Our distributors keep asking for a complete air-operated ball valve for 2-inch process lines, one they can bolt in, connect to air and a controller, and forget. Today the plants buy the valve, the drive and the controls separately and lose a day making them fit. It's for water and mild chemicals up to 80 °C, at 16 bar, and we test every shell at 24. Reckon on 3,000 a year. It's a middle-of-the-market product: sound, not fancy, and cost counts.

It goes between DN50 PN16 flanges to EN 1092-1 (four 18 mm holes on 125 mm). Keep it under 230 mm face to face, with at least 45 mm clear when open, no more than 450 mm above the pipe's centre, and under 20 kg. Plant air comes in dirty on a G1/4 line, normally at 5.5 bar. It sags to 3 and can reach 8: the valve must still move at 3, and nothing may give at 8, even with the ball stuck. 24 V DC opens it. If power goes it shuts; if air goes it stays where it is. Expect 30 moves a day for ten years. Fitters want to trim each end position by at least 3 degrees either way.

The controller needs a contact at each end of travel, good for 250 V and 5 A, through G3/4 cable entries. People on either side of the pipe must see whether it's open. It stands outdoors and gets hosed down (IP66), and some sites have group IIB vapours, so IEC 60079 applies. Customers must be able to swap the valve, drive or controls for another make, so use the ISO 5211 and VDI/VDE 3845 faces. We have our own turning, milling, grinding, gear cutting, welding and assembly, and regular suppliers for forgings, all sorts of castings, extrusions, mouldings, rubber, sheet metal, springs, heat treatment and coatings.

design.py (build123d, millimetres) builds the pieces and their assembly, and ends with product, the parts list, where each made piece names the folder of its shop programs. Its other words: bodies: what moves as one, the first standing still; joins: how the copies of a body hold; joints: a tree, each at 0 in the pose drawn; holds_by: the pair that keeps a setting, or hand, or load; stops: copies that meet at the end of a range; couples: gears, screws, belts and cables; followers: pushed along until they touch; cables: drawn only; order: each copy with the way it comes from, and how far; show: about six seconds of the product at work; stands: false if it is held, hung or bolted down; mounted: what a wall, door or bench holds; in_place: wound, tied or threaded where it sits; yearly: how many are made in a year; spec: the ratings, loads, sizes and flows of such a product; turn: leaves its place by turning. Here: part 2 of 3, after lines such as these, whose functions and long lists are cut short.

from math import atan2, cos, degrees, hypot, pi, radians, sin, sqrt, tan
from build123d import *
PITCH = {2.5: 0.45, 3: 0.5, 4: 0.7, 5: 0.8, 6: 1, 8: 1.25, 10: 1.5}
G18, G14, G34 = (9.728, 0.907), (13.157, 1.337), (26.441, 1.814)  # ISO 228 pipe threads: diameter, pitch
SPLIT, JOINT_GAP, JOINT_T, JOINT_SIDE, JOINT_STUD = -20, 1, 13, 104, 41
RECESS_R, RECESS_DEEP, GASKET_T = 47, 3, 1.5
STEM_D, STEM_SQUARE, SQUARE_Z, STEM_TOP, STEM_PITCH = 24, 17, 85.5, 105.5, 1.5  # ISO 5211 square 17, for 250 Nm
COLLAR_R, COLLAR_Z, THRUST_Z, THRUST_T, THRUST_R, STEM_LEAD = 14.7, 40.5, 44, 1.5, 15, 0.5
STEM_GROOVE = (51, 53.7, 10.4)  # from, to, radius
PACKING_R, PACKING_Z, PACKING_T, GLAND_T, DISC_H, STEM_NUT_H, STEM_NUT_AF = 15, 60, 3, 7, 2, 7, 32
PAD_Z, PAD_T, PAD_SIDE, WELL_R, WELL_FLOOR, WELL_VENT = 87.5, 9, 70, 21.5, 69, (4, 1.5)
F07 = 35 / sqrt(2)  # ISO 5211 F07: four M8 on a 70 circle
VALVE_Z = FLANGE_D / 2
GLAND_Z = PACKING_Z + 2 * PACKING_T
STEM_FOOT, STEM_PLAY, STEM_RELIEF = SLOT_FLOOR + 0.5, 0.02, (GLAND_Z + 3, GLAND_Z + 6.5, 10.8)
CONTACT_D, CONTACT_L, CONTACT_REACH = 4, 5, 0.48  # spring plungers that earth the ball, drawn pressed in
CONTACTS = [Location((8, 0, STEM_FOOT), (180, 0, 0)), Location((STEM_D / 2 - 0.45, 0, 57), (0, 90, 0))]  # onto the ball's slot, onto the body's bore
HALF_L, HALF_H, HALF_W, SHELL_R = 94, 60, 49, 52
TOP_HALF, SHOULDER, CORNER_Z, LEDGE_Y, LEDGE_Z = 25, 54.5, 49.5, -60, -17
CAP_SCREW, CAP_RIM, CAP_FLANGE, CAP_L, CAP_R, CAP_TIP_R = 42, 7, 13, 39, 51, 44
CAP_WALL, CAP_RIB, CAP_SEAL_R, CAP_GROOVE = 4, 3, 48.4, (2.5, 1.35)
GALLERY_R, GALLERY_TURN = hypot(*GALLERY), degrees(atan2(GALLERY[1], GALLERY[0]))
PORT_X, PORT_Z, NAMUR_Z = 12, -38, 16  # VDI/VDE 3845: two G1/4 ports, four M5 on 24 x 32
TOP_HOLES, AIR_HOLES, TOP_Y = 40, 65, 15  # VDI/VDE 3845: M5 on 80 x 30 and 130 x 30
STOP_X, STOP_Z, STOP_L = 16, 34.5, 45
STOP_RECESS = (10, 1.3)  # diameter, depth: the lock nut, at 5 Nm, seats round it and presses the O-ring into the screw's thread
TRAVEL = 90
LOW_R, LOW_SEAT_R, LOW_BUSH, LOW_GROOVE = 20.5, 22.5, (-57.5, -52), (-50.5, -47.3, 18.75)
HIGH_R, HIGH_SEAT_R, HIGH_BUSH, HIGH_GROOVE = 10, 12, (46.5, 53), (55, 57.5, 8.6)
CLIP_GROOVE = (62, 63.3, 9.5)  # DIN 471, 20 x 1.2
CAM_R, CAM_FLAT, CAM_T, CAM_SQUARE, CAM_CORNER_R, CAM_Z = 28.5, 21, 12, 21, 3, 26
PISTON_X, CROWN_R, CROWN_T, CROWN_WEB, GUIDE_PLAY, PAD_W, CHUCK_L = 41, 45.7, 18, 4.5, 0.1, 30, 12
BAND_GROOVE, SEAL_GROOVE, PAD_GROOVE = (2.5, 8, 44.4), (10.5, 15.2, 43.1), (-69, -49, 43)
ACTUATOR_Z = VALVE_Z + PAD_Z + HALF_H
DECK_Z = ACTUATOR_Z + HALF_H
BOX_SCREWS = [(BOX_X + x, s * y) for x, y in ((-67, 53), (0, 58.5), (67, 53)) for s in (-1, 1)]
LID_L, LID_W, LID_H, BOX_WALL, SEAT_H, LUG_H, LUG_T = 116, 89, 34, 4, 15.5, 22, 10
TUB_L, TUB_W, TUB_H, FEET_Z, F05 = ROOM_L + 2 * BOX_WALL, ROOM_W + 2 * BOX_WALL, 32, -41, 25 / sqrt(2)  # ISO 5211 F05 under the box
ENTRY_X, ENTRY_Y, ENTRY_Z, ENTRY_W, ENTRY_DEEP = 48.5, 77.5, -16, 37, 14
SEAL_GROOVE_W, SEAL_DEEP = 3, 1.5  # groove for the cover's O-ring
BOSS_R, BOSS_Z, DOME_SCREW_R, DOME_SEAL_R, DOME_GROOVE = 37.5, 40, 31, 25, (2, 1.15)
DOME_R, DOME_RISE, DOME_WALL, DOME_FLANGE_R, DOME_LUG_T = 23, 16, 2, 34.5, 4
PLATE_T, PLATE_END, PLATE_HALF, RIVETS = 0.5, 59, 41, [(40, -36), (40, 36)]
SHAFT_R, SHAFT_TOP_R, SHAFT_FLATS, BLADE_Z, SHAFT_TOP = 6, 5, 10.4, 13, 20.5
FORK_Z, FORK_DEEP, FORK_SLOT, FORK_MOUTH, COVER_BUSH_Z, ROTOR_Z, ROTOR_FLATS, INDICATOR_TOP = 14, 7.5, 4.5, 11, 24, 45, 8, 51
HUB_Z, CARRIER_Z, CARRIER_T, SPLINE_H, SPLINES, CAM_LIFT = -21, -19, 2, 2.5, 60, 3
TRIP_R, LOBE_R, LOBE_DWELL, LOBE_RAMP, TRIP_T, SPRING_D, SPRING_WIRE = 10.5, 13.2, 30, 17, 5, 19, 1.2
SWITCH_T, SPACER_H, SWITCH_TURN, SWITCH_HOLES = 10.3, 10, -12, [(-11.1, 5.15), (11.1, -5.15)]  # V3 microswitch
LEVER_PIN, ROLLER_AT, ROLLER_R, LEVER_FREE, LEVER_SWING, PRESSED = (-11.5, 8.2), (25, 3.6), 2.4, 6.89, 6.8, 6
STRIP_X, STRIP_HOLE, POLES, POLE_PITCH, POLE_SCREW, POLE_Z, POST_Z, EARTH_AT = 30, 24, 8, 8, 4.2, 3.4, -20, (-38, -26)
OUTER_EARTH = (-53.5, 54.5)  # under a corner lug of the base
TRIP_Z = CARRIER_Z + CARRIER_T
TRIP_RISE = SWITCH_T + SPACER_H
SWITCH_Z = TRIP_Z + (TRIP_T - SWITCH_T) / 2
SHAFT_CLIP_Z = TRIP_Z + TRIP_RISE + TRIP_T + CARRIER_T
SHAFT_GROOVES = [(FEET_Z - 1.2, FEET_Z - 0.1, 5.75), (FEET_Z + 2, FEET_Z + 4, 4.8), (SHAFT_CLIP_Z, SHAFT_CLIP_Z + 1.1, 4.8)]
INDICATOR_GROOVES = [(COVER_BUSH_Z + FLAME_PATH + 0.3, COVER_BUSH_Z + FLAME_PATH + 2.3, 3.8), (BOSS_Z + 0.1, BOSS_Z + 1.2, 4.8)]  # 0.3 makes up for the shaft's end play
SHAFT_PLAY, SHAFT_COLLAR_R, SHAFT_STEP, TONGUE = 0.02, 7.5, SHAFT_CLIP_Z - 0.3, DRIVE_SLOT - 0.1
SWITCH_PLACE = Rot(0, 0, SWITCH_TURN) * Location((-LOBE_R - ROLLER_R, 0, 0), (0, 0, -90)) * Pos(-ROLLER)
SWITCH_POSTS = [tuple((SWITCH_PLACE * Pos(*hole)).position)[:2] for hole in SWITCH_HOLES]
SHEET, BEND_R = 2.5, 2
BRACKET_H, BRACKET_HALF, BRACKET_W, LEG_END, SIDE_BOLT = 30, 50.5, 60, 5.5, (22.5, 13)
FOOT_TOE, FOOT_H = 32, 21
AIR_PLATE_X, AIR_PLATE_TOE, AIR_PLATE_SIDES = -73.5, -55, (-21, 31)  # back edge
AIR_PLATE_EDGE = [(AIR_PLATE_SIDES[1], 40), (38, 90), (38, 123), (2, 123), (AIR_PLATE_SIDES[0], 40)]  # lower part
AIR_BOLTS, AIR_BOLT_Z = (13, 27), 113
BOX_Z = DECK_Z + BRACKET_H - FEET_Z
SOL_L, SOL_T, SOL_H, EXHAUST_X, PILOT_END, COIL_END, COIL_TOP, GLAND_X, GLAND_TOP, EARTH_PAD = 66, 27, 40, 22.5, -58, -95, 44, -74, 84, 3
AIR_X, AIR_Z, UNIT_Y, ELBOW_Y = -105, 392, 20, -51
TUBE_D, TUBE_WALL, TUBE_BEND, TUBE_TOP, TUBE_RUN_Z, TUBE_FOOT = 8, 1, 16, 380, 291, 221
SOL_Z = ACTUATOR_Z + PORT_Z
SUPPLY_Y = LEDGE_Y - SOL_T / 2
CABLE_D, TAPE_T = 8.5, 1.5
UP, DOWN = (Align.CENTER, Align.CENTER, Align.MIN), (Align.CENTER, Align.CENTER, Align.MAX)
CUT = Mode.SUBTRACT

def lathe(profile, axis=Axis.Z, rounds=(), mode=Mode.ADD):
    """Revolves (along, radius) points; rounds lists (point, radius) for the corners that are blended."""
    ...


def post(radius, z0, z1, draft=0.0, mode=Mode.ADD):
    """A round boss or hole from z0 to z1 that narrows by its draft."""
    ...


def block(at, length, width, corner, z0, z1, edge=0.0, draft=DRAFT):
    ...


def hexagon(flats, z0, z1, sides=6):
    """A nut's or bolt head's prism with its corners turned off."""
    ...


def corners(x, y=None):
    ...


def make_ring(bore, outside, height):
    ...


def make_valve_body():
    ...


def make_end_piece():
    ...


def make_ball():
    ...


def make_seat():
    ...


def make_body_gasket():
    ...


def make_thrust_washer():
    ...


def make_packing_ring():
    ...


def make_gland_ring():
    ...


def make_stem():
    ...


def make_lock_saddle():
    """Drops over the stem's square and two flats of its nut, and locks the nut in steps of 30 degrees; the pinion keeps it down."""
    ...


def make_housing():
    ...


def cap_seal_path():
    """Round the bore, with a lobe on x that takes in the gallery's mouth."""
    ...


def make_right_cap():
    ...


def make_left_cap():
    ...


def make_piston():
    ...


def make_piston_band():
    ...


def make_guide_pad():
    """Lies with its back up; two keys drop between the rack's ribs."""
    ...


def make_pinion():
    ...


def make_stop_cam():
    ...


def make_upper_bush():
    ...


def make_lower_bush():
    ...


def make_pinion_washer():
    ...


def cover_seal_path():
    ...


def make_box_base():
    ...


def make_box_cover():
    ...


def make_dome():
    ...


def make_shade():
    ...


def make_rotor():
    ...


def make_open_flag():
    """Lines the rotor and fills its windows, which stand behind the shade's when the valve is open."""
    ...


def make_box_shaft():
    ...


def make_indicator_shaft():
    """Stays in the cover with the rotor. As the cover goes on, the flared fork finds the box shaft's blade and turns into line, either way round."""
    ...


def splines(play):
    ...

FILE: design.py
def make_cam_carrier():
    with BuildPart() as carrier:
        post(10, 0, CARRIER_T)
        with BuildSketch(Plane.XY.offset(CARRIER_T)):
            splines(0)
        extrude(amount=SPLINE_H - 0.2)
        with BuildSketch():
            Circle(SHAFT_R - SHAFT_PLAY - 0.045)
            Rectangle(20, SHAFT_FLATS, mode=Mode.INTERSECT)
        extrude(amount=CARRIER_T + SPLINE_H, mode=CUT)
    return carrier.part

def make_trip_cam():
    """The lobe's dwell begins on x. Lifted off its carrier's splines against the spring, the cam can be set in steps of 6 degrees.
    Its hub then meets the other cam's, while the roller is still on the lobe."""
    top = (TRIP_T + TRIP_RISE - CAM_LIFT) / 2
    with BuildPart() as cam:
        with BuildSketch():
            with BuildLine():
                dwell = CenterArc((0, 0), LOBE_R, 0, LOBE_DWELL)
                heel = CenterArc((0, 0), TRIP_R, LOBE_DWELL + LOBE_RAMP, 360 - LOBE_DWELL - 2 * LOBE_RAMP)
                Line(dwell @ 1, heel @ 0)
                Line(heel @ 1, dwell @ 0)
            make_face()
        extrude(amount=TRIP_T, taper=0.5)
        post(SPRING_D / 2 - SPRING_WIRE - 0.3, TRIP_T, top, 1)
        with BuildSketch():
            splines(0.15)
        extrude(amount=SPLINE_H, mode=CUT)
        post(SHAFT_R + 0.22, top, SPLINE_H, 0.5, CUT)
    return cam.part


def nameplate_outline():
    with BuildSketch(mode=Mode.PRIVATE) as outline:
        with Locations((PLATE_END, 0)):
            Rectangle(PLATE_END - 12, 2 * PLATE_HALF, align=(Align.MAX, Align.CENTER))
        Circle(BOSS_R + 1.5, mode=CUT)
        Rectangle(40, 3 * PLATE_HALF, mode=CUT)
        fillet(outline.vertices(), 3)
    return outline.sketch


def make_nameplate():
    with BuildPart() as plate:
        extrude(nameplate_outline(), PLATE_T)
        with Locations(RIVETS):
            post(1.1, 0, PLATE_T, mode=CUT)
    return plate.part


# Brackets and tube


def bent_strip(outside, half_width, thick=SHEET, radius=BEND_R):
    """A strip folded to the outside corner points (x, z), its metal to the left of them."""
    with BuildPart(mode=Mode.PRIVATE) as strip:
        with BuildSketch(Plane.XZ):
            with BuildLine():
                FilletPolyline(*outside, radius=radius + thick)
                offset(amount=thick, side=Side.LEFT, kind=Kind.INTERSECTION)
            make_face()
        extrude(amount=half_width, both=True)
    return strip.part


def make_box_bracket():
    with BuildPart() as bracket:
        add(bent_strip([(BRACKET_HALF, LEG_END), (BRACKET_HALF, BRACKET_H), (-BRACKET_HALF, BRACKET_H), (-BRACKET_HALF, LEG_END)], BRACKET_W / 2))
        post(13, 0, BRACKET_H, mode=CUT)
        with Locations(corners(F05)):
            post(3.3, 0, BRACKET_H, mode=CUT)
        with Locations(Plane.YZ), Locations([(s * SIDE_BOLT[0], SIDE_BOLT[1]) for s in (-1, 1)]):
            Cylinder(2.5, 3 * BRACKET_HALF, mode=CUT)  # M5, three turns in the sheet itself
    return bracket.part


def make_bracket_foot():
    with BuildPart() as foot:
        add(bent_strip([(FOOT_TOE, 0), (BRACKET_HALF + SHEET, 0), (BRACKET_HALF + SHEET, FOOT_H)], BRACKET_W / 2))
        fillet(foot.edges().filter_by(Axis.Z).group_by(Axis.X)[0] + foot.edges().filter_by(Axis.X).group_by(Axis.Z)[-1], 5)
        with Locations((TOP_HOLES, -TOP_Y), (TOP_HOLES, TOP_Y)):
            post(2.75, 0, SHEET, mode=CUT)
        with Locations(Plane.YZ), Locations([(s * SIDE_BOLT[0], SIDE_BOLT[1]) for s in (-1, 1)]):
            Cylinder(2.75, 3 * BRACKET_HALF, mode=CUT)
    return foot.part


def make_air_set_plate():
    with BuildPart() as plate:
        add(bent_strip([(AIR_PLATE_X, 130), (AIR_PLATE_X, 0), (AIR_PLATE_TOE, 0)], 40))
        with BuildSketch(Plane.YZ) as outline:
            Polygon(*[(y, -10) for y in AIR_PLATE_SIDES], *AIR_PLATE_EDGE, align=None)
            fillet(outline.vertices(), 5)
            with Locations([(y, AIR_BOLT_Z) for y in AIR_BOLTS]):
                Circle(3.3, mode=CUT)
        extrude(amount=2 * AIR_PLATE_X, mode=Mode.INTERSECT)
        fillet(plate.edges().filter_by(Axis.Z).group_by(Axis.X)[-1], 3)
        with Locations(corners(AIR_HOLES, TOP_Y)[::3]):
            post(2.75, 0, SHEET, mode=CUT)
    return plate.part


TUBE_ROUTE = [(AIR_X, ELBOW_Y, TUBE_TOP), (AIR_X, ELBOW_Y, TUBE_RUN_Z), (0, SUPPLY_Y, TUBE_RUN_Z), (0, SUPPLY_Y, TUBE_FOOT)]


def make_air_tube():
    with BuildPart() as tube:
        with BuildLine():
            FilletPolyline(*TUBE_ROUTE, radius=TUBE_BEND)
        with BuildSketch(Plane(TUBE_ROUTE[0])):
            Circle(TUBE_D / 2)
            Circle(TUBE_D / 2 - TUBE_WALL, mode=CUT)
        sweep()
    return tube.part


# Bought units


def make_solenoid_body():
    mid, top = -SOL_T / 2, SOL_H / 2
    with BuildPart() as body:
        with Locations((0, mid)):
            Box(SOL_L, SOL_T, SOL_H)
        chamfer(body.edges(), 0.6)
        with Locations(Plane.XZ):
            with Locations((-PORT_X, NAMUR_Z), (PORT_X, -NAMUR_Z)):
                post(2.75, 0, SOL_T, mode=CUT)
                post(4.6, SOL_T - 2, SOL_T, mode=CUT)
            with Locations((-PORT_X, 0), (PORT_X, 0)):
                add(make_ring(15.3, 20.7, 1.6), mode=CUT)
                post(4, 0, 3 - mid, mode=CUT)
        with Locations([(x, mid) for x in (-EXHAUST_X, 0, EXHAUST_X)]):
            post(G14[0] / 2, top, top - 10, mode=CUT)
            post(3, top, -3, mode=CUT)
        with Locations((PORT_X / 2, mid), (-(PORT_X + EXHAUST_X) / 2, mid)):
            Box(PORT_X, 5, 5, mode=CUT)  # the ways that are open with the coil off
    return body.part


def make_solenoid_pilot():
    with BuildPart() as pilot:
        with Locations(((PILOT_END - SOL_L / 2) / 2, -SOL_T / 2)):
            Box(-PILOT_END - SOL_L / 2, SOL_T, SOL_H)
        chamfer(pilot.edges(), 0.6)
        with Locations((PILOT_END + 7, -SOL_T, -3)), Locations(Plane.XZ), GridLocations(1, 6.5, 1, 4):
            Box(15, 2, 1.6, mode=CUT)
    return pilot.part


def make_solenoid_cover():
    with BuildPart() as cover:
        for x, inset in ((0, 0.6), (3, 0.6), (9.5, 6)):
            with BuildSketch(Plane.YZ.offset(SOL_L / 2 + x)):
                with Locations((-SOL_T / 2, 0)):
                    RectangleRounded(SOL_T - inset, SOL_H - 2 * inset, 2)
        loft(ruled=True)
        with Locations(Plane.YZ.offset(SOL_L / 2)), Locations((4 - SOL_T, 15.5), (-4, -15.5)):
            post(4.5, 3, 10, mode=CUT)
    return cover.part


def make_solenoid_coil():
    mid = -SOL_T / 2 - 0.5
    with BuildPart() as coil:
        with BuildSketch(Plane.XZ.offset(1)):
            Polygon((PILOT_END, -19), (PILOT_END, COIL_TOP), (COIL_END, COIL_TOP), (COIL_END, 13), (COIL_END + 6.5, 13), (COIL_END + 6.5, -19), align=None)
        extrude(amount=SOL_T)
        chamfer(coil.edges(), 0.8)
        with Locations(Plane.YZ), Locations((mid, 0)):
            post(9, COIL_END + 7, COIL_END + 1)  # nut on the plunger tube
        add(block((COIL_END + 5.5, -10.5), 9, 17, 1, COIL_TOP, COIL_TOP + EARTH_PAD, 0.4, 0))
        add(block((GLAND_X, mid), 24, 24, 7, COIL_TOP, COIL_TOP + 15, 0.8, 0))
        with Locations((GLAND_X, mid)):
            add(hexagon(21, COIL_TOP + 15, COIL_TOP + 24))
            post(9.6, COIL_TOP + 24, GLAND_TOP)
            for k in range(7):
                post(10.4, GLAND_TOP - 14 + 1.8 * k, GLAND_TOP - 12.6 + 1.8 * k, 29)  # conduit thread
            post(CABLE_D / 2 + 1.5, GLAND_TOP, GLAND_TOP - 6, mode=CUT)
    return coil.part


def make_coil_plate():
    with BuildPart() as plate:
        add(block((0, 0), 29, SOL_T - 2, 1, 0, 0.6, draft=0))
        with GridLocations(22, 1, 2, 1):
            post(1.8, 0.6, 1.6, 35)  # rivet heads
    return plate.part


def make_unit_screw(d):
    """The head of a screw that belongs to a bought unit."""
    with BuildPart() as head:
        add(make_pan_screw(d, 1))
        split(bisect_by=Plane.XY)
    return head.part


def make_silencer():
    with BuildPart() as silencer:
        add(hexagon(15, 0, 4))
        post(G14[0] / 2, 0, -7)
        post(4, -7, 2.5, mode=CUT)
        post(6, 2.5, 4, mode=CUT)
    return silencer.part


def make_silencer_disc():
    with BuildPart() as disc:
        post(6, 2.5, 4.6)
        fillet(disc.edges().group_by(Axis.Z)[-1], 0.6)
    return disc.part


def make_straight_fitting():
    seat = TUBE_FOOT - SOL_Z - SOL_H / 2
    with BuildPart() as fitting:
        add([hexagon(15, TAPE_T, 6), hexagon(14, 7.5, 18.5)])
        post(G14[0] / 2, TAPE_T, -8)
        post(6, 5, 8)
        post(3, -8, seat, mode=CUT)
        post(TUBE_D / 2, seat, 20, mode=CUT)
    return fitting.part


def make_elbow_fitting():
    reach = -2 * UNIT_Y - ELBOW_Y
    with BuildPart() as elbow:
        Box(14, 14, 15)
        fillet(elbow.edges().filter_by(Axis.X).group_by(Axis.Z)[-1].sort_by(Axis.Y)[0], 5)
        post(6, -7, -13)
        add(hexagon(14, -23, -12))
        with Locations(Rot(-90, 0, 0)):
            post(G14[0] / 2, 6, reach + 8)
            post(3, -3, reach + 8, mode=CUT)
        post(3, 0, -23, mode=CUT)
        post(TUBE_D / 2, TUBE_TOP - AIR_Z, -23, mode=CUT)
    return elbow.part

def make_air_set_body():
    with BuildPart() as body:
        add(block((0, 0), 24, 4 * UNIT_Y, 1.5, -13, 12, 1, 0))
        with Locations((0, UNIT_Y)):
            post(19, -25, 29)  # regulator
            post(14.4, 29, 41)
            for k in range(4):
                post(15, 35 + 1.5 * k, 36.2 + 1.5 * k, 26)  # M30 for the ring nut
        with Locations((0, -UNIT_Y)):
            post(19, -25, -12)  # lubricator
            post(10.7, 11, 19)
        with Locations((-11.5, -8)):
            post(5, -12, 10)
            with Locations((0, 0, 10)), PolarLocations(0, 2, 0, 180):
                Box(6, 1.2, 3, mode=CUT)  # filler plug
        with Locations((AIR_PLATE_X - AIR_X, UNIT_Y, DECK_Z + AIR_BOLT_Z - AIR_Z)):
            Box(5, 29, 18, align=(Align.MAX, Align.CENTER, Align.CENTER))  # the set's own bracket
            with Locations((0, -13.6, -6), (0, 13.6, -6)):
                Box(20, 1.8, 6, align=(Align.MAX, Align.CENTER, Align.CENTER))
        with Locations([(AIR_PLATE_X - AIR_X, y, DECK_Z + AIR_BOLT_Z - AIR_Z + 3.3) for y in AIR_BOLTS]):
            Box(10, 6.6, 15, align=DOWN, mode=CUT)  # slots that drop over the bolts
        with Locations(Plane.XZ):
            post(3, -2 * UNIT_Y, 2 * UNIT_Y, mode=CUT)
            for way in (1, -1):
                post(G14[0] / 2, way * 2 * UNIT_Y, way * (2 * UNIT_Y - 10), mode=CUT)
        with Locations(Plane.YZ), Locations((UNIT_Y, 0)):
            post(7, -12, -20)
            post(G18[0] / 2, -20, -11, mode=CUT)
            post(1.5, -11, 0, mode=CUT)
    return body.part


def make_air_set_bowl():
    with BuildPart() as bowl:
        lathe([(0, 16.5), (-46, 15.5), (-46, 4), (-55, 4), (-55, 0), (-43.5, 0), (-43.5, 13), (0, 14)], rounds=[((-46, 15.5), 10), ((-43.5, 13), 8)])
    return bowl.part


def make_regulator_knob():
    with BuildPart() as knob:
        lathe([(41, 0), (41, 14), (71, 13.5), (72.5, 8), (72.5, 0)], rounds=[((71, 13.5), 1)])
        with PolarLocations(14.2, 20):
            post(1.1, 48, 73, mode=CUT)
    return knob.part


def make_ring_nut():
    with BuildPart() as nut:
        add(hexagon(35.5, 30.5, 35, 8))
        post(19, 29, 31)
        post(14.4, 29, 35, mode=CUT)
    return nut.part


def make_sight_dome():
    with BuildPart() as dome:
        lathe([(19, 9.5), (21, 9.5), (21, 8.3), (31, 7.5), (31, 2.5), (29.5, 2.5), (29.5, 6), (19, 6.8)], rounds=[((31, 7.5), 2.5)])
        with PolarLocations(7.9, 6):
            post(0.9, 20, 29)
    return dome.part


def make_drip_needle():
    with BuildPart() as needle:
        lathe([(19, 0), (19, 1.5), (26, 1.5), (26, 2.5), (31, 2.5), (31, 3.5), (33, 3.5), (33, 0)])
    return needle.part


def make_drip_knob():
    with BuildPart() as knob:
        post(6.3, 33, 42)
        chamfer(knob.edges().group_by(Axis.Z)[-1], 0.5)
        with PolarLocations(6.4, 24):
            post(0.4, 33, 42, mode=CUT)
    return knob.part

def make_gauge_stem():
    with BuildPart() as stem:
        with Locations((0, 0, TAPE_T)):
            Box(12, 12, 10 - TAPE_T, align=UP)
        post(G18[0] / 2, TAPE_T, -8)
        post(1, -8, 2, mode=CUT)
    return stem.part


def make_gauge_case():
    """The air set's own shallow gauge."""
    with BuildPart() as case:
        lathe([(10, 0), (10, 19.6), (25, 19.6), (25, 20.1), (33.5, 20.1), (33.5, 18), (29, 18), (29, 0)], rounds=[((10, 19.6), 2), ((33.5, 20.1), 1.2)])
    return case.part


def make_gauge_dial():
    with BuildPart() as dial:
        post(18, 29, 29.5)
        with Locations((0, 0, 29)), PolarLocations(15, 11, -45, 270, endpoint=True):
            Box(3, 0.6, 2, mode=CUT)
        with Locations((0, 0, 29.5)), PolarLocations(5, 1, 225):
            Box(16, 1, 2, mode=CUT)  # pointer at zero
    return dial.part


def make_gauge_window():
    with BuildPart() as window:
        post(18, 29.5, 33)
        post(17, 29.5, 32, mode=CUT)
    return window.part


def make_switch_body():
    mid = SWITCH_T / 2
    with BuildPart() as body:
        add(block((0, 0), 27.8, 15.9, 1, 0, SWITCH_T, draft=0))
        with Locations([(LEVER_PIN[0], 8.15, z) for z in (1.2, SWITCH_T - 1.2)]):
            Box(3, 2, 2.4)
        with Locations(LEVER_PIN):
            post(0.8, 1, SWITCH_T - 1, mode=CUT)
        with Locations(SWITCH_HOLES):
            post(1.55, 0, SWITCH_T, mode=CUT)
        with Locations((0, 0, SWITCH_T)):
            Box(14, 8, 0.5, mode=CUT)
        with Locations(Location((6.3, 7.95, mid), (90, 0, 0))):
            Cylinder(2, 12, mode=CUT)
        with Locations((-9, -11.45, mid)):
            Box(0.5, 9, 4.8)  # common
        with Locations((17.4, 4.5, mid), (17.4, -1.5, mid)):
            Box(9, 0.5, 4.8)  # normally closed, normally open
        with Locations(Location((-9, -12.95, mid), (0, 90, 0)), Location((18.9, 1.5, mid), (90, 0, 0))):
            Cylinder(0.8, 9, mode=CUT)
    return body.part


def make_switch_lever():
    with BuildPart() as lever:
        with Locations((*LEVER_PIN, SWITCH_T / 2)):
            Cylinder(0.7, SWITCH_T - 2.2)
            with Locations(Rot(0, 0, LEVER_FREE)):
                with Locations((ROLLER_AT[0] / 2, 0.65)):
                    Box(ROLLER_AT[0], 0.5, 4.4)
                with Locations([(ROLLER_AT[0], 2.1, z) for z in (-1.95, 1.95)]):
                    Box(3, 3.4, 0.5)
                with Locations(ROLLER_AT):
                    Cylinder(ROLLER_R, 3.2)
                    Cylinder(0.8, 5)
        with Locations(Location((6.3, 10.85, SWITCH_T / 2), (90, 0, 0))):
            post(1.5, 0, 4)  # plunger
    return lever.part


POLE_PLACES = [(POLE_PITCH * (k - (POLES - 1) / 2), 0) for k in range(POLES)]
POLE_SCREWS = [(x, y) for x, _ in POLE_PLACES for y in (-POLE_SCREW, POLE_SCREW)]


def make_terminal_strip():
    with BuildPart() as strip:
        Box(POLES * POLE_PITCH - 3, 5.1, 2.5, align=UP)
        with Locations(POLE_PLACES):
            Box(POLE_PITCH - 1, 16.5, 6.4, align=UP)
        with Locations(POLE_SCREWS):
            post(3.05, 0, 13)
            post(1.75, POLE_Z, 13, mode=CUT)
            post(2.25, POLE_Z + 2.2, 13, mode=CUT)
        with Locations(POLE_PLACES), Locations(Location((0, 0, POLE_Z), (90, 0, 0))):
            Cylinder(2.23, 17, mode=CUT)
        with GridLocations(POLE_PITCH, 1, POLES - 1, 1):
            post(1.35, 0, 13, mode=CUT)
    return strip.part


def make_terminals():
    with BuildPart() as tubes:
        with Locations(POLE_PLACES), Locations(Location((0, 0, POLE_Z), (90, 0, 0))):
            Cylinder(2.2, 12.5)
            Cylinder(1.4, 13, mode=CUT)
        with Locations(POLE_SCREWS):
            post(1.28, POLE_Z, 13, mode=CUT)
    return tubes.part


def make_terminal_screws():
    with BuildPart() as screws:
        with Locations(POLE_SCREWS):
            post(1.25, POLE_Z + 1.4, 11.5)
            post(2, 9.75, 11.5)
            with Locations((0, 0, 11.5)):
                Box(5, 0.8, 1.8, mode=CUT)
    return screws.part


def make_entry_plug():
    with BuildPart() as plug:
        lathe([(1.5, 11), (1.5, 14.3), (0, 14.3), (0, G34[0] / 2), (-10, G34[0] / 2), (-10, 0), (-8, 0), (-8, 10.6)], rounds=[((1.5, 14.3), 0.6)])
        with Locations((0, 0, -8)), PolarLocations(0, 2, 0, 180):
            Box(22, 1.5, 2.5, align=UP)
    return plug.part


def make_cable_tie():
    with BuildPart() as tie:
        with BuildSketch():
            SlotOverall(3 * CABLE_D + 2.6, CABLE_D + 2.4)
            SlotOverall(3 * CABLE_D + 0.2, CABLE_D, mode=CUT)
        extrude(amount=1.8, both=True)
        with Locations((CABLE_D, CABLE_D / 2 + 2.4)):
            Box(6.4, 4.6, 6.2)
            with Locations((0, 2)):
                Box(2.4, 3, 4.2, mode=CUT)
    return tie.part


def make_cable_tag():
    with BuildPart() as tag:
        add(block((-9, 0), 18, 14, 1.5, -0.2, 0.2, draft=0))
        with Locations(Plane.XZ):
            Cylinder(1.6, 10)
            Cylinder(1.25, 14, mode=CUT)
    return tag.part


# Standard parts


def make_socket_screw(d, length):
    head, key = {5: (8.5, 4), 6: (10, 5), 8: (13, 6)}[d]
    with BuildPart() as screw:
        lathe([(-length, 0), (-length, d / 2 - 0.6), (0.6 - length, d / 2), (0, d / 2), (0, head / 2), (0.9 * d, head / 2), (d, 0.45 * head), (d, 0)])
        with BuildSketch(Plane.XY.offset(d)):
            RegularPolygon(key / 2, 6, major_radius=False)
        extrude(amount=-0.55 * d, mode=CUT)
    return screw.part


def make_pan_screw(d, length):
    head, height = {2.5: (5, 2.1), 3: (5.6, 2.4), 4: (8, 3.1), 5: (9.5, 3.7)}[d]
    with BuildPart() as screw:
        lathe([(-length, 0), (-length, d / 2), (0, d / 2), (0, head / 2), (height, head / 2), (height, 0)], rounds=[((height, head / 2), 0.65 * height)])
        with Locations((0, 0, height)), PolarLocations(0, 2, 20, 180):
            Box(d, d / 5, height, mode=CUT)
    return screw.part


def make_hex_bolt(d, length):
    flats, height = {5: (8, 3.5), 6: (10, 4), 8: (13, 5.3)}[d]
    with BuildPart() as bolt:
        add(hexagon(flats, 0, height))
        add(make_stud(d, length))
    return bolt.part


def make_stud(d, length):
    with BuildPart() as stud:
        lathe([(-length, 0), (-length, d / 2 - 0.6), (0.6 - length, d / 2), (0, d / 2), (0, 0)])
    return stud.part


def make_nut(d):
    flats, height = {6: (10, 5.2), 8: (13, 6.8), 10: (16, 8.4), STEM_D: (STEM_NUT_AF, STEM_NUT_H)}[d]
    with BuildPart() as nut:
        add(hexagon(flats, 0, height))
        post(d / 2, 0, height, mode=CUT)
    return nut.part


def make_insert_nut():
    with BuildPart() as nut:
        add(make_nut(8))
        lathe([(6.8, 4), (6.8, 6.1), (9.2, 5.2), (9.2, 4)])
    return nut.part


def make_o_ring(bore, cord):
    with BuildPart() as ring:
        Torus((bore + cord) / 2, cord / 2)
    return ring.part


def make_laid_ring(outline, cord):
    """An O-ring as it lies in a groove that isn't round."""
    path = outline.wire()
    with BuildPart() as seal:
        with BuildSketch(Plane(path @ 0, z_dir=path % 0)):
            Circle(cord / 2)
        sweep(path=path)
    return seal.part


def make_circlip(floor, width, thick):
    with BuildPart() as clip:
        with BuildSketch():
            with Locations((0, 0.2 * width)):
                Circle(floor + 0.8 * width)
            with Locations((-1.3 * width, -floor - 0.3 * width), (1.3 * width, -floor - 0.3 * width)):
                Circle(0.8 * width)
                Circle(0.35 * width, mode=CUT)
            Circle(floor, mode=CUT)
            Rectangle(1.2 * width, 2 * floor, align=(Align.CENTER, Align.MAX), mode=CUT)
        extrude(amount=thick)
    return clip.part


def make_stem_contact():
    with BuildPart() as contact:
        post(CONTACT_D / 2, -CONTACT_L, 0)
        with Locations((0, 0, CONTACT_REACH - 1.5)):
            Sphere(1.5)
    return contact.part


def make_disc_spring():
    with BuildPart() as disc:
        lathe([(0, 20), (1.5, 20), (DISC_H, STEM_D / 2 + 0.2), (DISC_H - 1.5, STEM_D / 2 + 0.2)])  # pressed from its free height of 2.5, with 1.75 kN
    return disc.part


def make_drive_rivet():
    with BuildPart() as rivet:
        lathe([(-3, 0), (-3, 1.02), (0, 1.02), (0, 1.8), (1.2, 1.8), (1.2, 0)], rounds=[((1.2, 1.8), 1)])
    return rivet.part


def make_box_bush(bore, length):
    with BuildPart() as bush:
        add(make_ring(bore, bore + 4, length))
        chamfer(bush.edges().filter_by(GeomType.CIRCLE), 0.4)
    return bush.part


def make_split_washer(bore, outside, height):
    with BuildPart() as washer:
        add(make_ring(bore, outside, height))
        with Locations(Location((0, -outside / 2, 0), (0, 20, 0))):
            Box(0.5, outside, 3 * height, mode=CUT)
    return washer.part


def make_cam_spring():
    return make_ring(SPRING_D - 2 * SPRING_WIRE, SPRING_D, TRIP_RISE - TRIP_T)


def on_coil(turns):
    """A point of the wound-up cable, which starts outside on the right and winds inward."""
    a, k = 2 * pi * turns, min(turns, 2.4)
    return Vector(AIR_X + (42 - 5.2 * k) * cos(a), -43.5 + 2 * k + (41 - 3 * k) * sin(a), 409 - 6 * min(turns, 2.8) + (23.5 - 2.5 * k) * sin(a))


def across_coil(turns):
    """The plane of a tie round three turns."""
    inner, outer = on_coil(turns + 2), on_coil(turns)
    along = on_coil(turns + 1.01) - on_coil(turns + 0.99)
    x = (outer - inner).normalized()
    return Plane((inner + outer) / 2, x, x * along.dot(x) - along).location


VALVE, ACTUATOR, DECK, BOX = (Pos(0, 0, z) for z in (VALVE_Z, ACTUATOR_Z, DECK_Z, BOX_Z))
SOLENOID, AIR_SET = Pos(0, LEDGE_Y, SOL_Z), Pos(AIR_X, 0, AIR_Z)
TO_RIGHT, TO_LEFT, TO_FRONT, TO_BACK, OVER = Rot(0, 90, 0), Rot(0, -90, 0), Rot(90, 0, 0), Rot(-90, 0, 0), Rot(180, 0, 0)
HALF_TURNS = [Rot(0, 0, 0), Rot(0, 0, 180)]
PISTONS = [ACTUATOR * turn * Pos(PISTON_X, 0, 0) * TO_RIGHT for turn in HALF_TURNS]
CAPS = [ACTUATOR * turn * Plane.YZ.offset(HALF_L).location for turn in HALF_TURNS]
GAUGE = AIR_SET * Pos(-20, UNIT_Y, 0) * TO_LEFT
SWITCHES = [BOX * Pos(0, 0, SWITCH_Z + k * TRIP_RISE) * SWITCH_PLACE for k in (0, 1)]
PINS = [place * Pos(*LEVER_PIN) for place in SWITCHES]
LEVERS = [pin * Rot(0, 0, -angle) * Pos(-Vector(LEVER_PIN)) for pin, angle in zip(PINS, (PRESSED, 0))]
STRIP = BOX * Pos(STRIP_X, 0, POST_Z) * Rot(0, 0, 90)
EARTHS = [BOX * Pos(*EARTH_AT, POST_Z), BOX * Pos(*OUTER_EARTH, -LUG_T) * OVER]
DECK_SCREWS = [DECK * Pos(x, y, SHEET) for x, y in corners(TOP_HOLES, TOP_Y) + corners(AIR_HOLES, TOP_Y)[::3]]
BOX_BOLTS = [DECK * Pos(x, y, BRACKET_H - SHEET) * OVER for x, y in corners(F05)]
SWITCH_SCREWS = [BOX * Pos(x, y, SWITCH_Z + TRIP_RISE + SWITCH_T) for x, y in SWITCH_POSTS]
SIDE_BOLTS = [DECK * turn * Pos(BRACKET_HALF + SHEET, s * SIDE_BOLT[0], SIDE_BOLT[1]) * TO_RIGHT for turn in HALF_TURNS for s in (-1, 1)]
TAGS = [Location((AIR_X - 42, -33, 399), (25, 0, -20)), Location((AIR_X - 43, -55, 389), (35, 0, 0))]


def middle(groove):
    return Pos(0, 0, (groove[0] + groove[1]) / 2)


if __name__ == "__main__":
    seat, packing, disc, stem_nut = make_seat(), make_packing_ring(), make_disc_spring(), make_nut(STEM_D)
    piston, band, pad, foot = make_piston(), make_piston_band(), make_guide_pad(), make_bracket_foot()
    cap_seal = make_laid_ring(cap_seal_path(), 1.8)
    carrier, trip_cam, switch, lever = make_cam_carrier(), make_trip_cam(), make_switch_body(), make_switch_lever()
    stops = [ACTUATOR * Pos(x, 0, STOP_Z) * TO_FRONT for x in (STOP_X, -STOP_X)]
    studs = [VALVE * Pos(SPLIT - JOINT_GAP - JOINT_T, y, z) * TO_LEFT for y, z in corners(JOINT_STUD)]
    pad_studs = [VALVE * Pos(x, y, PAD_Z - PAD_T) * OVER for x, y in corners(F07)]
    exhausts = [SOLENOID * Pos(x, -SOL_T / 2, SOL_H / 2) * Rot(0, 0, 15) for x in (-EXHAUST_X, EXHAUST_X)]
    upper_cam = BOX * Pos(0, 0, TRIP_Z + TRIP_RISE + TRIP_T)
    assembly = Compound(children=[
        VALVE * make_valve_body(),  # Valve body-1
        VALVE * make_end_piece(),  # End piece-1
        VALVE * make_ball(),  # Ball-1
        *[VALVE * way * seat for way in (TO_RIGHT, TO_LEFT)],  # Seat
        VALVE * Pos(SPLIT + RECESS_DEEP, 0, 0) * TO_LEFT * make_body_gasket(),  # Body gasket-1
        *[place * Pos(0, 0, 12) * make_stud(10, 40) for place in studs],  # Joint stud
        *[place * make_nut(10) for place in studs],  # Joint nut
        VALVE * make_stem(),  # Stem-1
        *[VALVE * place * make_stem_contact() for place in CONTACTS],  # Stem contact
        VALVE * Pos(0, 0, THRUST_Z) * make_thrust_washer(),  # Thrust washer-1
        VALVE * middle(STEM_GROOVE) * make_o_ring(20.5, 2),  # Stem O-ring-1
        *[VALVE * Pos(0, 0, PACKING_Z + k * PACKING_T) * packing for k in (0, 1)],  # Packing ring
        VALVE * Pos(0, 0, GLAND_Z) * make_gland_ring(),  # Gland ring-1
        *[VALVE * Pos(0, 0, GLAND_Z + GLAND_T + DISC_H) * way * disc for way in (OVER, Rot())],  # Disc spring
        VALVE * Pos(0, 0, GLAND_Z + GLAND_T + 2 * DISC_H) * Rot(0, 0, 30) * stem_nut,  # Stem nut-1
        VALVE * Pos(0, 0, SQUARE_Z) * make_lock_saddle(),  # Lock saddle-1
        *[place * Pos(0, 0, 11) * make_stud(8, 30) for place in pad_studs],  # Pad stud
        *[place * Rot(0, 0, 15 + 90 * k) * make_insert_nut() for k, place in enumerate(pad_studs)],  # Pad nut
        ACTUATOR * make_housing(),  # Housing-1
        CAPS[0] * make_right_cap(),  # Right cap-1
        CAPS[1] * make_left_cap(),  # Left cap-1
        *[place * Pos(0, 0, CAP_GROOVE[1] / 2) * Rot(0, 0, turn) * cap_seal for place, turn in zip(CAPS, (GALLERY_TURN, 180 - GALLERY_TURN))],  # Cap O-ring
        *[place * Pos(x, y, CAP_FLANGE) * make_socket_screw(8, 25) for place in CAPS for x, y in corners(CAP_SCREW)],  # Cap screw
        *[place * piston for place in PISTONS],  # Piston
        *[place * Pos(0, 0, BAND_GROOVE[0] + 0.15) * band for place in PISTONS],  # Piston band
        *[place * middle(SEAL_GROOVE) * make_o_ring(86, 3.5) for place in PISTONS],  # Piston O-ring
        *[place * middle(PAD_GROOVE) * TO_FRONT * pad for place in PISTONS],  # Guide pad
        ACTUATOR * make_pinion(),  # Pinion-1
        ACTUATOR * Pos(0, 0, CAM_Z) * make_stop_cam(),  # Stop cam-1
        ACTUATOR * make_upper_bush(),  # Upper bush-1
        ACTUATOR * Pos(0, 0, LOW_BUSH[0] + 0.2) * make_lower_bush(),  # Lower bush-1
        ACTUATOR * middle(HIGH_GROOVE) * make_o_ring(17, 1.8),  # Upper O-ring-1
        ACTUATOR * middle(LOW_GROOVE) * make_o_ring(37, 2.4),  # Lower O-ring-1
        DECK * make_pinion_washer(),  # Pinion washer-1
        DECK * Pos(0, 0, 1) * make_ring(20.1, 28, 1),  # Support washer-1
        ACTUATOR * Pos(0, 0, CLIP_GROOVE[0] + 0.05) * make_circlip(CLIP_GROOVE[2], 2.6, 1.2),  # Pinion circlip-1
        *[place * Pos(0, 0, CAM_FLAT + STOP_L) * Rot(0, 0, 30) * make_hex_bolt(8, STOP_L) for place in stops],  # Stop screw
        *[place * Pos(0, 0, HALF_W) * Rot(0, 0, 30) * make_nut(8) for place in stops],  # Lock nut
        *[place * Pos(0, 0, HALF_W - STOP_RECESS[1] / 2) * make_o_ring(7, 1.5) for place in stops],  # Stop O-ring
        *[DECK * turn * foot for turn in HALF_TURNS],  # Bracket foot
        *[place * make_ring(5.1, 8.8, 1.6) for place in DECK_SCREWS],  # Deck washer
        *[place * Pos(0, 0, 1.6) * make_socket_screw(5, 10) for place in DECK_SCREWS],  # Deck screw

        DECK * make_box_bracket(),  # Box bracket-1
        *[place * make_ring(5.3, 10, 1) for place in SIDE_BOLTS],  # Side washer
        *[place * Pos(0, 0, 1) * make_ring(5.1, 9.2, 1.2) for place in SIDE_BOLTS],  # Spring washer
        *[place * Pos(0, 0, 2.2) * make_hex_bolt(5, 10) for place in SIDE_BOLTS],  # Side bolt
        *[place * make_ring(6.1, 11.8, 1.6) for place in BOX_BOLTS],  # Box washer
        *[place * Pos(0, 0, 1.6) * make_hex_bolt(6, 12) for place in BOX_BOLTS],  # Box bolt
        BOX * make_box_base(),  # Box base-1
        BOX * make_box_cover(),  # Box cover-1
        BOX * Pos(0, 0, -SEAL_DEEP / 2) * make_laid_ring(cover_seal_path(), 2),  # Cover O-ring-1
        *[BOX * Pos(x, y, SEAT_H) * make_split_washer(6.1, 9.9, 1.6) for x, y in BOX_SCREWS],  # Cover washer
        *[BOX * Pos(x, y, SEAT_H + 1.6) * make_socket_screw(6, 25) for x, y in BOX_SCREWS],  # Cover screw
        *[BOX * Pos(ENTRY_X, s * ENTRY_Y, ENTRY_Z) * way * make_entry_plug() for s, way in ((-1, TO_FRONT), (1, TO_BACK))],  # Entry plug
        BOX * Pos(0, 0, FEET_Z) * make_box_bush(2 * SHAFT_R, HUB_Z - FEET_Z),  # Base bush-1
        BOX * Pos(0, 0, COVER_BUSH_Z) * make_box_bush(2 * SHAFT_TOP_R, BOSS_Z - COVER_BUSH_Z),  # Cover bush-1
        BOX * make_box_shaft(),  # Box shaft-1
        BOX * Pos(0, 0, SHAFT_GROOVES[0][0] + 0.05) * make_circlip(SHAFT_GROOVES[0][2], 2.1, 1),  # Shaft circlip-1
        BOX * middle(SHAFT_GROOVES[1]) * make_o_ring(9.5, 1.5),  # Base O-ring-1
        BOX * Pos(0, 0, SHAFT_CLIP_Z) * make_circlip(SHAFT_GROOVES[2][2], 1.8, 1),  # Cam circlip-1
        BOX * make_indicator_shaft(),  # Indicator shaft-1
        BOX * middle(INDICATOR_GROOVES[0]) * make_o_ring(7.5, 1.5),  # Shaft O-ring-1

        BOX * Pos(0, 0, INDICATOR_GROOVES[1][0] + 0.05) * make_circlip(INDICATOR_GROOVES[1][2], 1.8, 1),  # Indicator circlip-1
        *[place * carrier for place in (BOX * Pos(0, 0, CARRIER_Z), BOX * Pos(0, 0, SHAFT_CLIP_Z) * OVER)],  # Cam carrier
        *[place * trip_cam for place in (BOX * Pos(0, 0, TRIP_Z) * Rot(0, 0, 180 + SWITCH_TURN), upper_cam * Rot(0, 0, 180 + SWITCH_TURN - TRAVEL) * OVER)],  # Trip cam
        BOX * Pos(0, 0, TRIP_Z + TRIP_T) * make_cam_spring(),  # Cam spring-1
        *[place * switch for place in SWITCHES],  # Switch
        *[place * lever for place in LEVERS],  # Switch lever
        *[BOX * Pos(x, y, SWITCH_Z + SWITCH_T) * make_ring(3.2, 6, SPACER_H) for x, y in SWITCH_POSTS],  # Switch spacer
        *[place * make_ring(3.1, 6.2, 0.8) for place in SWITCH_SCREWS],  # Switch washer
        *[place * Pos(0, 0, 0.8) * make_pan_screw(3, 35) for place in SWITCH_SCREWS],  # Switch screw
        STRIP * make_terminal_strip(),  # Terminal strip-1
        STRIP * make_terminals(),  # Terminals-1
        STRIP * make_terminal_screws(),  # Terminal screws-1
        *[STRIP * Pos(x, 0, 6.4) * make_pan_screw(2.5, 12) for x in (-STRIP_HOLE, STRIP_HOLE)],  # Strip screw
        *[place * make_ring(4.3, 8, 0.8) for place in EARTHS],  # Earth washer
        *[place * Pos(0, 0, 0.8) * make_pan_screw(4, 6) for place in EARTHS],  # Earth screw
        BOX * Pos(0, 0, BOSS_Z) * make_rotor(),  # Rotor-1
        BOX * Pos(0, 0, BOSS_Z) * make_open_flag(),  # Open flag-1
        BOX * Pos(0, 0, BOSS_Z) * make_shade(),  # Shade-1
        BOX * Pos(0, 0, BOSS_Z) * make_dome(),  # Dome-1
        BOX * Pos(0, 0, BOSS_Z - DOME_GROOVE[1] / 2) * make_o_ring(2 * DOME_SEAL_R - 1.5, 1.5),  # Dome O-ring-1
        *[BOX * Pos(0, 0, BOSS_Z + DOME_LUG_T) * place * make_pan_screw(5, 10) for place in PolarLocations(DOME_SCREW_R, 4, 45)],  # Dome screw
        BOX * Pos(0, 0, LID_H) * make_nameplate(),  # Nameplate-1
        *[BOX * Pos(x, y, LID_H + PLATE_T) * make_drive_rivet() for x, y in RIVETS],  # Drive rivet
        SOLENOID * make_solenoid_body(),  # Solenoid valve-1
        SOLENOID * make_solenoid_pilot(),  # Solenoid pilot-1
        SOLENOID * make_solenoid_cover(),  # Solenoid cover-1
        SOLENOID * make_solenoid_coil(),  # Solenoid coil-1
        SOLENOID * Pos(COIL_END, -SOL_T / 2 - 1, COIL_TOP - 15.5) * TO_LEFT * make_coil_plate(),  # Coil plate-1
        SOLENOID * Pos(COIL_END + 4.9, -14, COIL_TOP + EARTH_PAD) * make_unit_screw(4),  # Coil earth screw-1
        *[SOLENOID * Pos(SOL_L / 2 + 3, y, z) * TO_RIGHT * make_unit_screw(3) for y, z in ((4 - SOL_T, 15.5), (-4, -15.5))],  # Solenoid cover screw
        *[SOLENOID * Pos(x, -0.8, 0) * TO_FRONT * make_o_ring(16, 2) for x in (-PORT_X, PORT_X)],  # Port O-ring
        *[SOLENOID * Pos(-s * PORT_X, 2 - SOL_T, s * NAMUR_Z) * TO_FRONT * make_socket_screw(5, 35) for s in (1, -1)],  # Solenoid screw
        *[place * make_silencer() for place in exhausts],  # Silencer
        *[place * make_silencer_disc() for place in exhausts],  # Silencer disc
        SOLENOID * Pos(0, -SOL_T / 2, SOL_H / 2) * make_straight_fitting(),  # Straight fitting-1
        Location() * make_air_tube(),  # Air tube-1
        AIR_SET * Pos(0, ELBOW_Y, 0) * make_elbow_fitting(),  # Elbow fitting-1
        *[place * make_ring(G14[0], 18, TAPE_T) for place in (SOLENOID * Pos(0, -SOL_T / 2, SOL_H / 2), AIR_SET * Pos(0, -2 * UNIT_Y, 0) * TO_FRONT)],  # Thread tape
        DECK * make_air_set_plate(),  # Air set plate-1
        *[DECK * Pos(AIR_PLATE_X - 5, y, AIR_BOLT_Z) * TO_LEFT * make_hex_bolt(6, 14) for y in AIR_BOLTS],  # Air set bolt
        *[DECK * Pos(AIR_PLATE_X + SHEET, y, AIR_BOLT_Z) * TO_RIGHT * make_nut(6) for y in AIR_BOLTS],  # Air set nut
        AIR_SET * make_air_set_body(),  # Air set-1
        *[AIR_SET * Pos(0, y, -25) * make_air_set_bowl() for y in (UNIT_Y, -UNIT_Y)],  # Bowl
        AIR_SET * Pos(0, UNIT_Y, 0) * make_regulator_knob(),  # Regulator knob-1
        AIR_SET * Pos(0, UNIT_Y, 0) * make_ring_nut(),  # Ring nut-1
        AIR_SET * Pos(0, -UNIT_Y, 0) * make_sight_dome(),  # Sight dome-1
        AIR_SET * Pos(0, -UNIT_Y, 0) * make_drip_needle(),  # Drip needle-1
        AIR_SET * Pos(0, -UNIT_Y, 0) * make_drip_knob(),  # Drip knob-1
        GAUGE * make_gauge_stem(),  # Gauge stem-1
        GAUGE * make_ring(G18[0], 12.5, TAPE_T),  # Gauge tape-1
        GAUGE * make_gauge_case(),  # Gauge case-1
        GAUGE * Rot(0, 0, -90) * make_gauge_dial(),  # Gauge dial-1
        GAUGE * make_gauge_window(),  # Gauge window-1
        *[across_coil(turns) * make_cable_tie() for turns in (0.45, -0.1)],  # Cable tie
        *[place * make_cable_tag() for place in TAGS],  # Cable tag
    ])


def made(name, material, finish, **more):
    return {name: {"folder": name.lower().replace(" ", "_"), "material": material, "finish": finish, **more}}


def bought(name, what, material="stainless steel 304", finish="stainless steel", **more):
    return {name: {"bought": what, "material": material, "finish": finish, **more}}


def o_ring(name, size, rubber="rubber NBR"):
    return bought(name, f"ORING {size}", rubber, "black rubber")


def lock_washer(name, size):
    return bought(name, f"spring lock washer {size}", "stainless spring steel 301")


def thread(size, male, start, end):
    return {"male": male, "d": size[0], "pitch": size[1], "from": list(start), "to": list(end)}


def copies(name, count, first=1):
    return [f"{name}-{k}" for k in range(first, first + count)]


def put(names, way=(0, 0, 1), travel=60):
    """Pieces that go in the same way, one after the other; a list among them goes in together."""
    return [{"put": name if isinstance(name, list) else [name], "from": list(way), "travel": travel} for name in names]


def group(name, *steps):
    return [{"group": name, "steps": [step for some in steps for step in some]}]


def taped(fitting, tape, way):
    return group(tape.lower(), put([fitting]), [{"put": [tape], "in_place": "wound"}]) + put([f"@{tape.lower()}"], way)


def at(place, *point):
    return ["frame", list((place * Pos(*point)).position)]


def switch_wire(k, tab, way, pole, colour):
    """From a switch's tab, over the cams' level and round them, to a pole of the strip."""
    y, over = POLE_PLACES[pole][0], BOX_Z + 17 + 1.8 * pole
    start, way = (SWITCHES[k] * Pos(*tab, SWITCH_T / 2)).position, Vector(way).rotate(Axis.Z, SWITCH_TURN)
    bend = start + way * (9 - 3 * k) + Vector(0, -3, 6)
    return {"d": 1.6, "finish": f"{colour} plastic", "through": [
        ["frame", list(start), list(way)], ["frame", list(bend), [0, -0.2, 1]], ["frame", [bend.X + 6, bend.Y - 7, over], [1, -1, 0]], ["frame", [0, -20 - pole, over], [1, 0, 0]],
        ["frame", [STRIP_X - 13, y, BOX_Z + POST_Z + 12], [0, 0, -1]], [*at(STRIP, y, 4, POLE_Z), [1, 0, 0]]]}


SOLENOID_VALVE = "NAMUR solenoid valve 5/2, G1/4, flameproof coil 24 V DC 4 W with 1.2 m cable"
AIR_UNIT = "filter, regulator valve and lubricator unit G1/4, 0.05 to 0.85 MPa"
PRESSURE_GAUGE = "regulator gauge 40 mm, 0 to 1 MPa, centre back R1/8"
MICROSWITCH = "lever microswitch V3, roller lever 25 mm, 10 A 250 V"
TERMINALS = "terminal strip, 8 poles, 2.5 mm2, 450 V, 24 A"
SILENCER = "flat sintered brass silencer G1/4"
M2_5, M8 = (2.5, PITCH[2.5]), (8, PITCH[8])
STAINLESS, ALLOY, BLUE, BLACK = "stainless steel 316", "aluminium A380", "#27458f paint", "#26282b paint"
RIGHT, LEFT, FRONT, BACK, ABOVE, BELOW = (1, 0, 0), (-1, 0, 0), (0, -1, 0), (0, 1, 0), (0, 0, 1), (0, 0, -1)
LEAD = [((GLAND_X, SUPPLY_Y - 0.5, SOL_Z + GLAND_TOP - 6), (0, 0, 1)), ((-81, -79, 298), (-1, -0.3, 1)), ((-105, -82, 329), (0, 0, 1)), ((-80, -81, 386), (0.6, 0.3, 1))]
WINDINGS = [(on_coil(k / 8), on_coil(k / 8 + 0.01) - on_coil(k / 8 - 0.01)) for k in range(28)]
CORES = [WINDINGS[-1], *[(tag.position, -tag.y_axis.direction) for tag in TAGS], (Vector(AIR_X - 42, -66, 381), (0.4, -1, -0.7))]

product = {
    "name": "Air-operated flanged ball valve DN50",
    "yearly": 3000,
    "pieces": {
        **made("Valve body", STAINLESS, "#97968f stainless steel"),
        **made("End piece", STAINLESS, "#97968f stainless steel"),
        **made("Ball", STAINLESS, "polished stainless steel"),
        **made("Seat", "PTFE", "white plastic"),
        **made("Body gasket", "PTFE", "white plastic"),
        **made("Stem", "stainless steel 1.4462", "stainless steel", threads=[thread((STEM_D, STEM_PITCH), True, (0, 0, STEM_RELIEF[1]), (0, 0, SQUARE_Z))]),  # duplex bar
        **made("Thrust washer", "PTFE", "white plastic"),  # glass-filled
        **made("Packing ring", "PTFE", "white plastic"),  # the disc springs spread it against stem and bore; drawn unspread
        **made("Gland ring", "stainless steel 304", "stainless steel"),
        **made("Lock saddle", "stainless steel 304", "stainless steel"),
        **made("Housing", "aluminium 6063-T6", "#adaca6 anodised aluminium",
               threads=[thread(M8, False, (x, -HALF_W, STOP_Z), (x, -30, STOP_Z)) for x in (STOP_X, -STOP_X)] + [thread(M8, False, (x, y, -HALF_H), (x, y, 13 - HALF_H)) for x, y in corners(F07)]),
        **made("Right cap", ALLOY, BLUE),
        **made("Left cap", ALLOY, BLUE),
        **made("Piston", ALLOY, "aluminium"),
        **made("Piston band", "acetal (POM)", "white plastic", flexible=True),
        **made("Guide pad", "acetal (POM)", "white plastic"),
        **made("Pinion", "steel C45", "nickel"),
        **made("Stop cam", "steel C45", "nickel"),
        **made("Upper bush", "phosphor bronze", "bronze"),
        **made("Lower bush", "acetal (POM)", "white plastic"),
        **made("Pinion washer", "acetal (POM)", "white plastic"),
        **made("Bracket foot", "mild steel S235", BLACK),
        **made("Box bracket", "mild steel S235", BLACK),
        **made("Air set plate", "structural steel S355", BLACK),
        **made("Box base", "aluminium A356", BLACK),
        **made("Box cover", "aluminium A356", BLACK),
        **made("Box shaft", "stainless steel 303", "stainless steel"),
        **made("Indicator shaft", "stainless steel 303", "stainless steel"),
        **made("Cam carrier", "acetal (POM)", "black plastic"),
        **made("Trip cam", "acetal (POM)", "red plastic"),
        **made("Cam spring", "stainless steel 304", "stainless steel"),
        **made("Rotor", "ABS", "#c8202c plastic"),
        **made("Open flag", "ABS", "#f0c419 plastic"),
        **made("Shade", "ABS", "black plastic"),
        **made("Dome", "PC", "clear"),
        **made("Nameplate", "aluminium 5052-H32", "aluminium"),
        **made("Air tube", "stainless steel 304", "stainless steel"),
        **bought("Joint stud", "ROD M10x40"),
        **bought("Joint nut", "ISO4032 M10"),
        **bought("Pad stud", "ROD M8x30"),
        **bought("Pad nut", "ISO7040 M8"),
        **bought("Stem nut", "hex lock nut DIN 80705 M24x1.5, 32 across flats, 7 high", threads=[thread((STEM_D, STEM_PITCH), False, (0, 0, 0), (0, 0, STEM_NUT_H))]),
        **bought("Disc spring", "disc spring for valve stems, 40 x 24.4 x 1.5, 2.5 high, stainless", "stainless spring steel 301"),
        **bought("Stem contact", "spring plunger with ball, plain press-in body 4 x 5, stainless"),
        **bought("Cap screw", "ISO4762 M8x25"),
        **bought("Stop screw", "ISO4017 M8x45"),  # class A2-80
        **bought("Lock nut", "ISO4032 M8"),
        **bought("Deck screw", "ISO4762 M5x10"),
        **lock_washer("Deck washer", "M5, DIN 7980, square section, 5.1 x 8.8 x 1.6"),
        **bought("Side bolt", "ISO4017 M5x10"),
        **bought("Side washer", "ISO7089 M5"),
        **lock_washer("Spring washer", "M5, DIN 127 B, 5.1 x 9.2 x 1.2"),
        **bought("Box bolt", "ISO4017 M6x12"),
        **lock_washer("Box washer", "M6, DIN 127 B, 6.1 x 11.8 x 1.6"),
        **bought("Cover screw", "ISO4762 M6x25"),
        **lock_washer("Cover washer", "M6, DIN 7980, square section, 6.1 x 9.9 x 1.6"),
        **bought("Dome screw", "ISO7045 M5x10"),
        **bought("Switch screw", "ISO7045 M3x35"),
        **lock_washer("Switch washer", "M3, DIN 127 B, 3.1 x 6.2 x 0.8"),
        **bought("Strip screw", "ISO7045 M2.5x12"),
        **bought("Earth screw", "ISO7045 M4x6"),
        **bought("Earth washer", "serrated lock washer DIN 6798 A, M4", "stainless spring steel 301"),
        **bought("Solenoid screw", "ISO4762 M5x35"),
        **bought("Air set bolt", "ISO4017 M6x14"),
        **bought("Air set nut", "ISO4032 M6"),  # with thread locker
        **bought("Drive rivet", "round head grooved pin ISO 8746, 2 x 3"),
        **bought("Support washer", "shim ring DIN 988 20 x 28 x 1"),
        **bought("Pinion circlip", "shaft circlip DIN 471 20 x 1.2, groove 19 x 1.3", "stainless spring steel 301", flexible=True),
        **bought("Shaft circlip", "shaft circlip DIN 471 12 x 1, groove 11.5 x 1.1", "stainless spring steel 301", flexible=True),
        **bought("Cam circlip", "shaft circlip DIN 471 10 x 1, groove 9.6 x 1.1", "stainless spring steel 301", flexible=True),
        **bought("Indicator circlip", "shaft circlip DIN 471 10 x 1, groove 9.6 x 1.1", "stainless spring steel 301", flexible=True),
        **bought("Base bush", "solid bronze bush ISO 4379 C, 12 x 16 x 20", "phosphor bronze", "bronze"),
        **bought("Cover bush", "solid bronze bush ISO 4379 C, 10 x 14 x 16", "phosphor bronze", "bronze"),
        **bought("Switch spacer", "nylon spacer sleeve 3.2 x 6 x 10", "PA6", "white plastic"),
        **bought("Entry plug", "threaded blanking plug G3/4", "HDPE", "#d8323a plastic", threads=[thread(G34, True, (0, 0, 0), (0, 0, -10))]),  # for transit only
        **o_ring("Stem O-ring", "20.5x2", "rubber FKM"),
        **bought("Cap O-ring", "O-ring NBR 97.5 x 1.8, laid in a lobed groove", "rubber NBR", "black rubber"),
        **o_ring("Piston O-ring", "86x3.5"),
        **o_ring("Upper O-ring", "17x1.8"),
        **o_ring("Lower O-ring", "37x2.4"),
        **o_ring("Stop O-ring", "7x1.5"),
        **o_ring("Base O-ring", "9.5x1.5"),
        **o_ring("Shaft O-ring", "7.5x1.5"),
        **o_ring("Dome O-ring", "48.5x1.5"),
        **o_ring("Port O-ring", "16x2"),
        **bought("Cover O-ring", "O-ring NBR 140 x 2, laid in a rectangular groove", "rubber NBR", "black rubber"),
        **bought("Switch", MICROSWITCH, "PBT-GF30", "black plastic", grams=6.1),
        **bought("Switch lever", MICROSWITCH, grams=0.84),
        **bought("Terminal strip", TERMINALS, "PA6", "white plastic", grams=7),
        **bought("Terminals", TERMINALS, "brass", "brass", grams=7.7, threads=[thread(M2_5, False, (x, y, POLE_Z + 1.4), (x, y, POLE_Z + 2)) for x, y in POLE_SCREWS]),
        **bought("Terminal screws", TERMINALS, "zinc steel", "zinc steel", grams=3, threads=[thread(M2_5, True, (x, y, POLE_Z + 1.4), (x, y, 9.75)) for x, y in POLE_SCREWS]),
        **bought("Solenoid valve", SOLENOID_VALVE, "aluminium", "#303336 paint", threads=[thread(G14, False, (x, -SOL_T / 2, SOL_H / 2), (x, -SOL_T / 2, SOL_H / 2 - 10)) for x in (-EXHAUST_X, 0, EXHAUST_X)]),
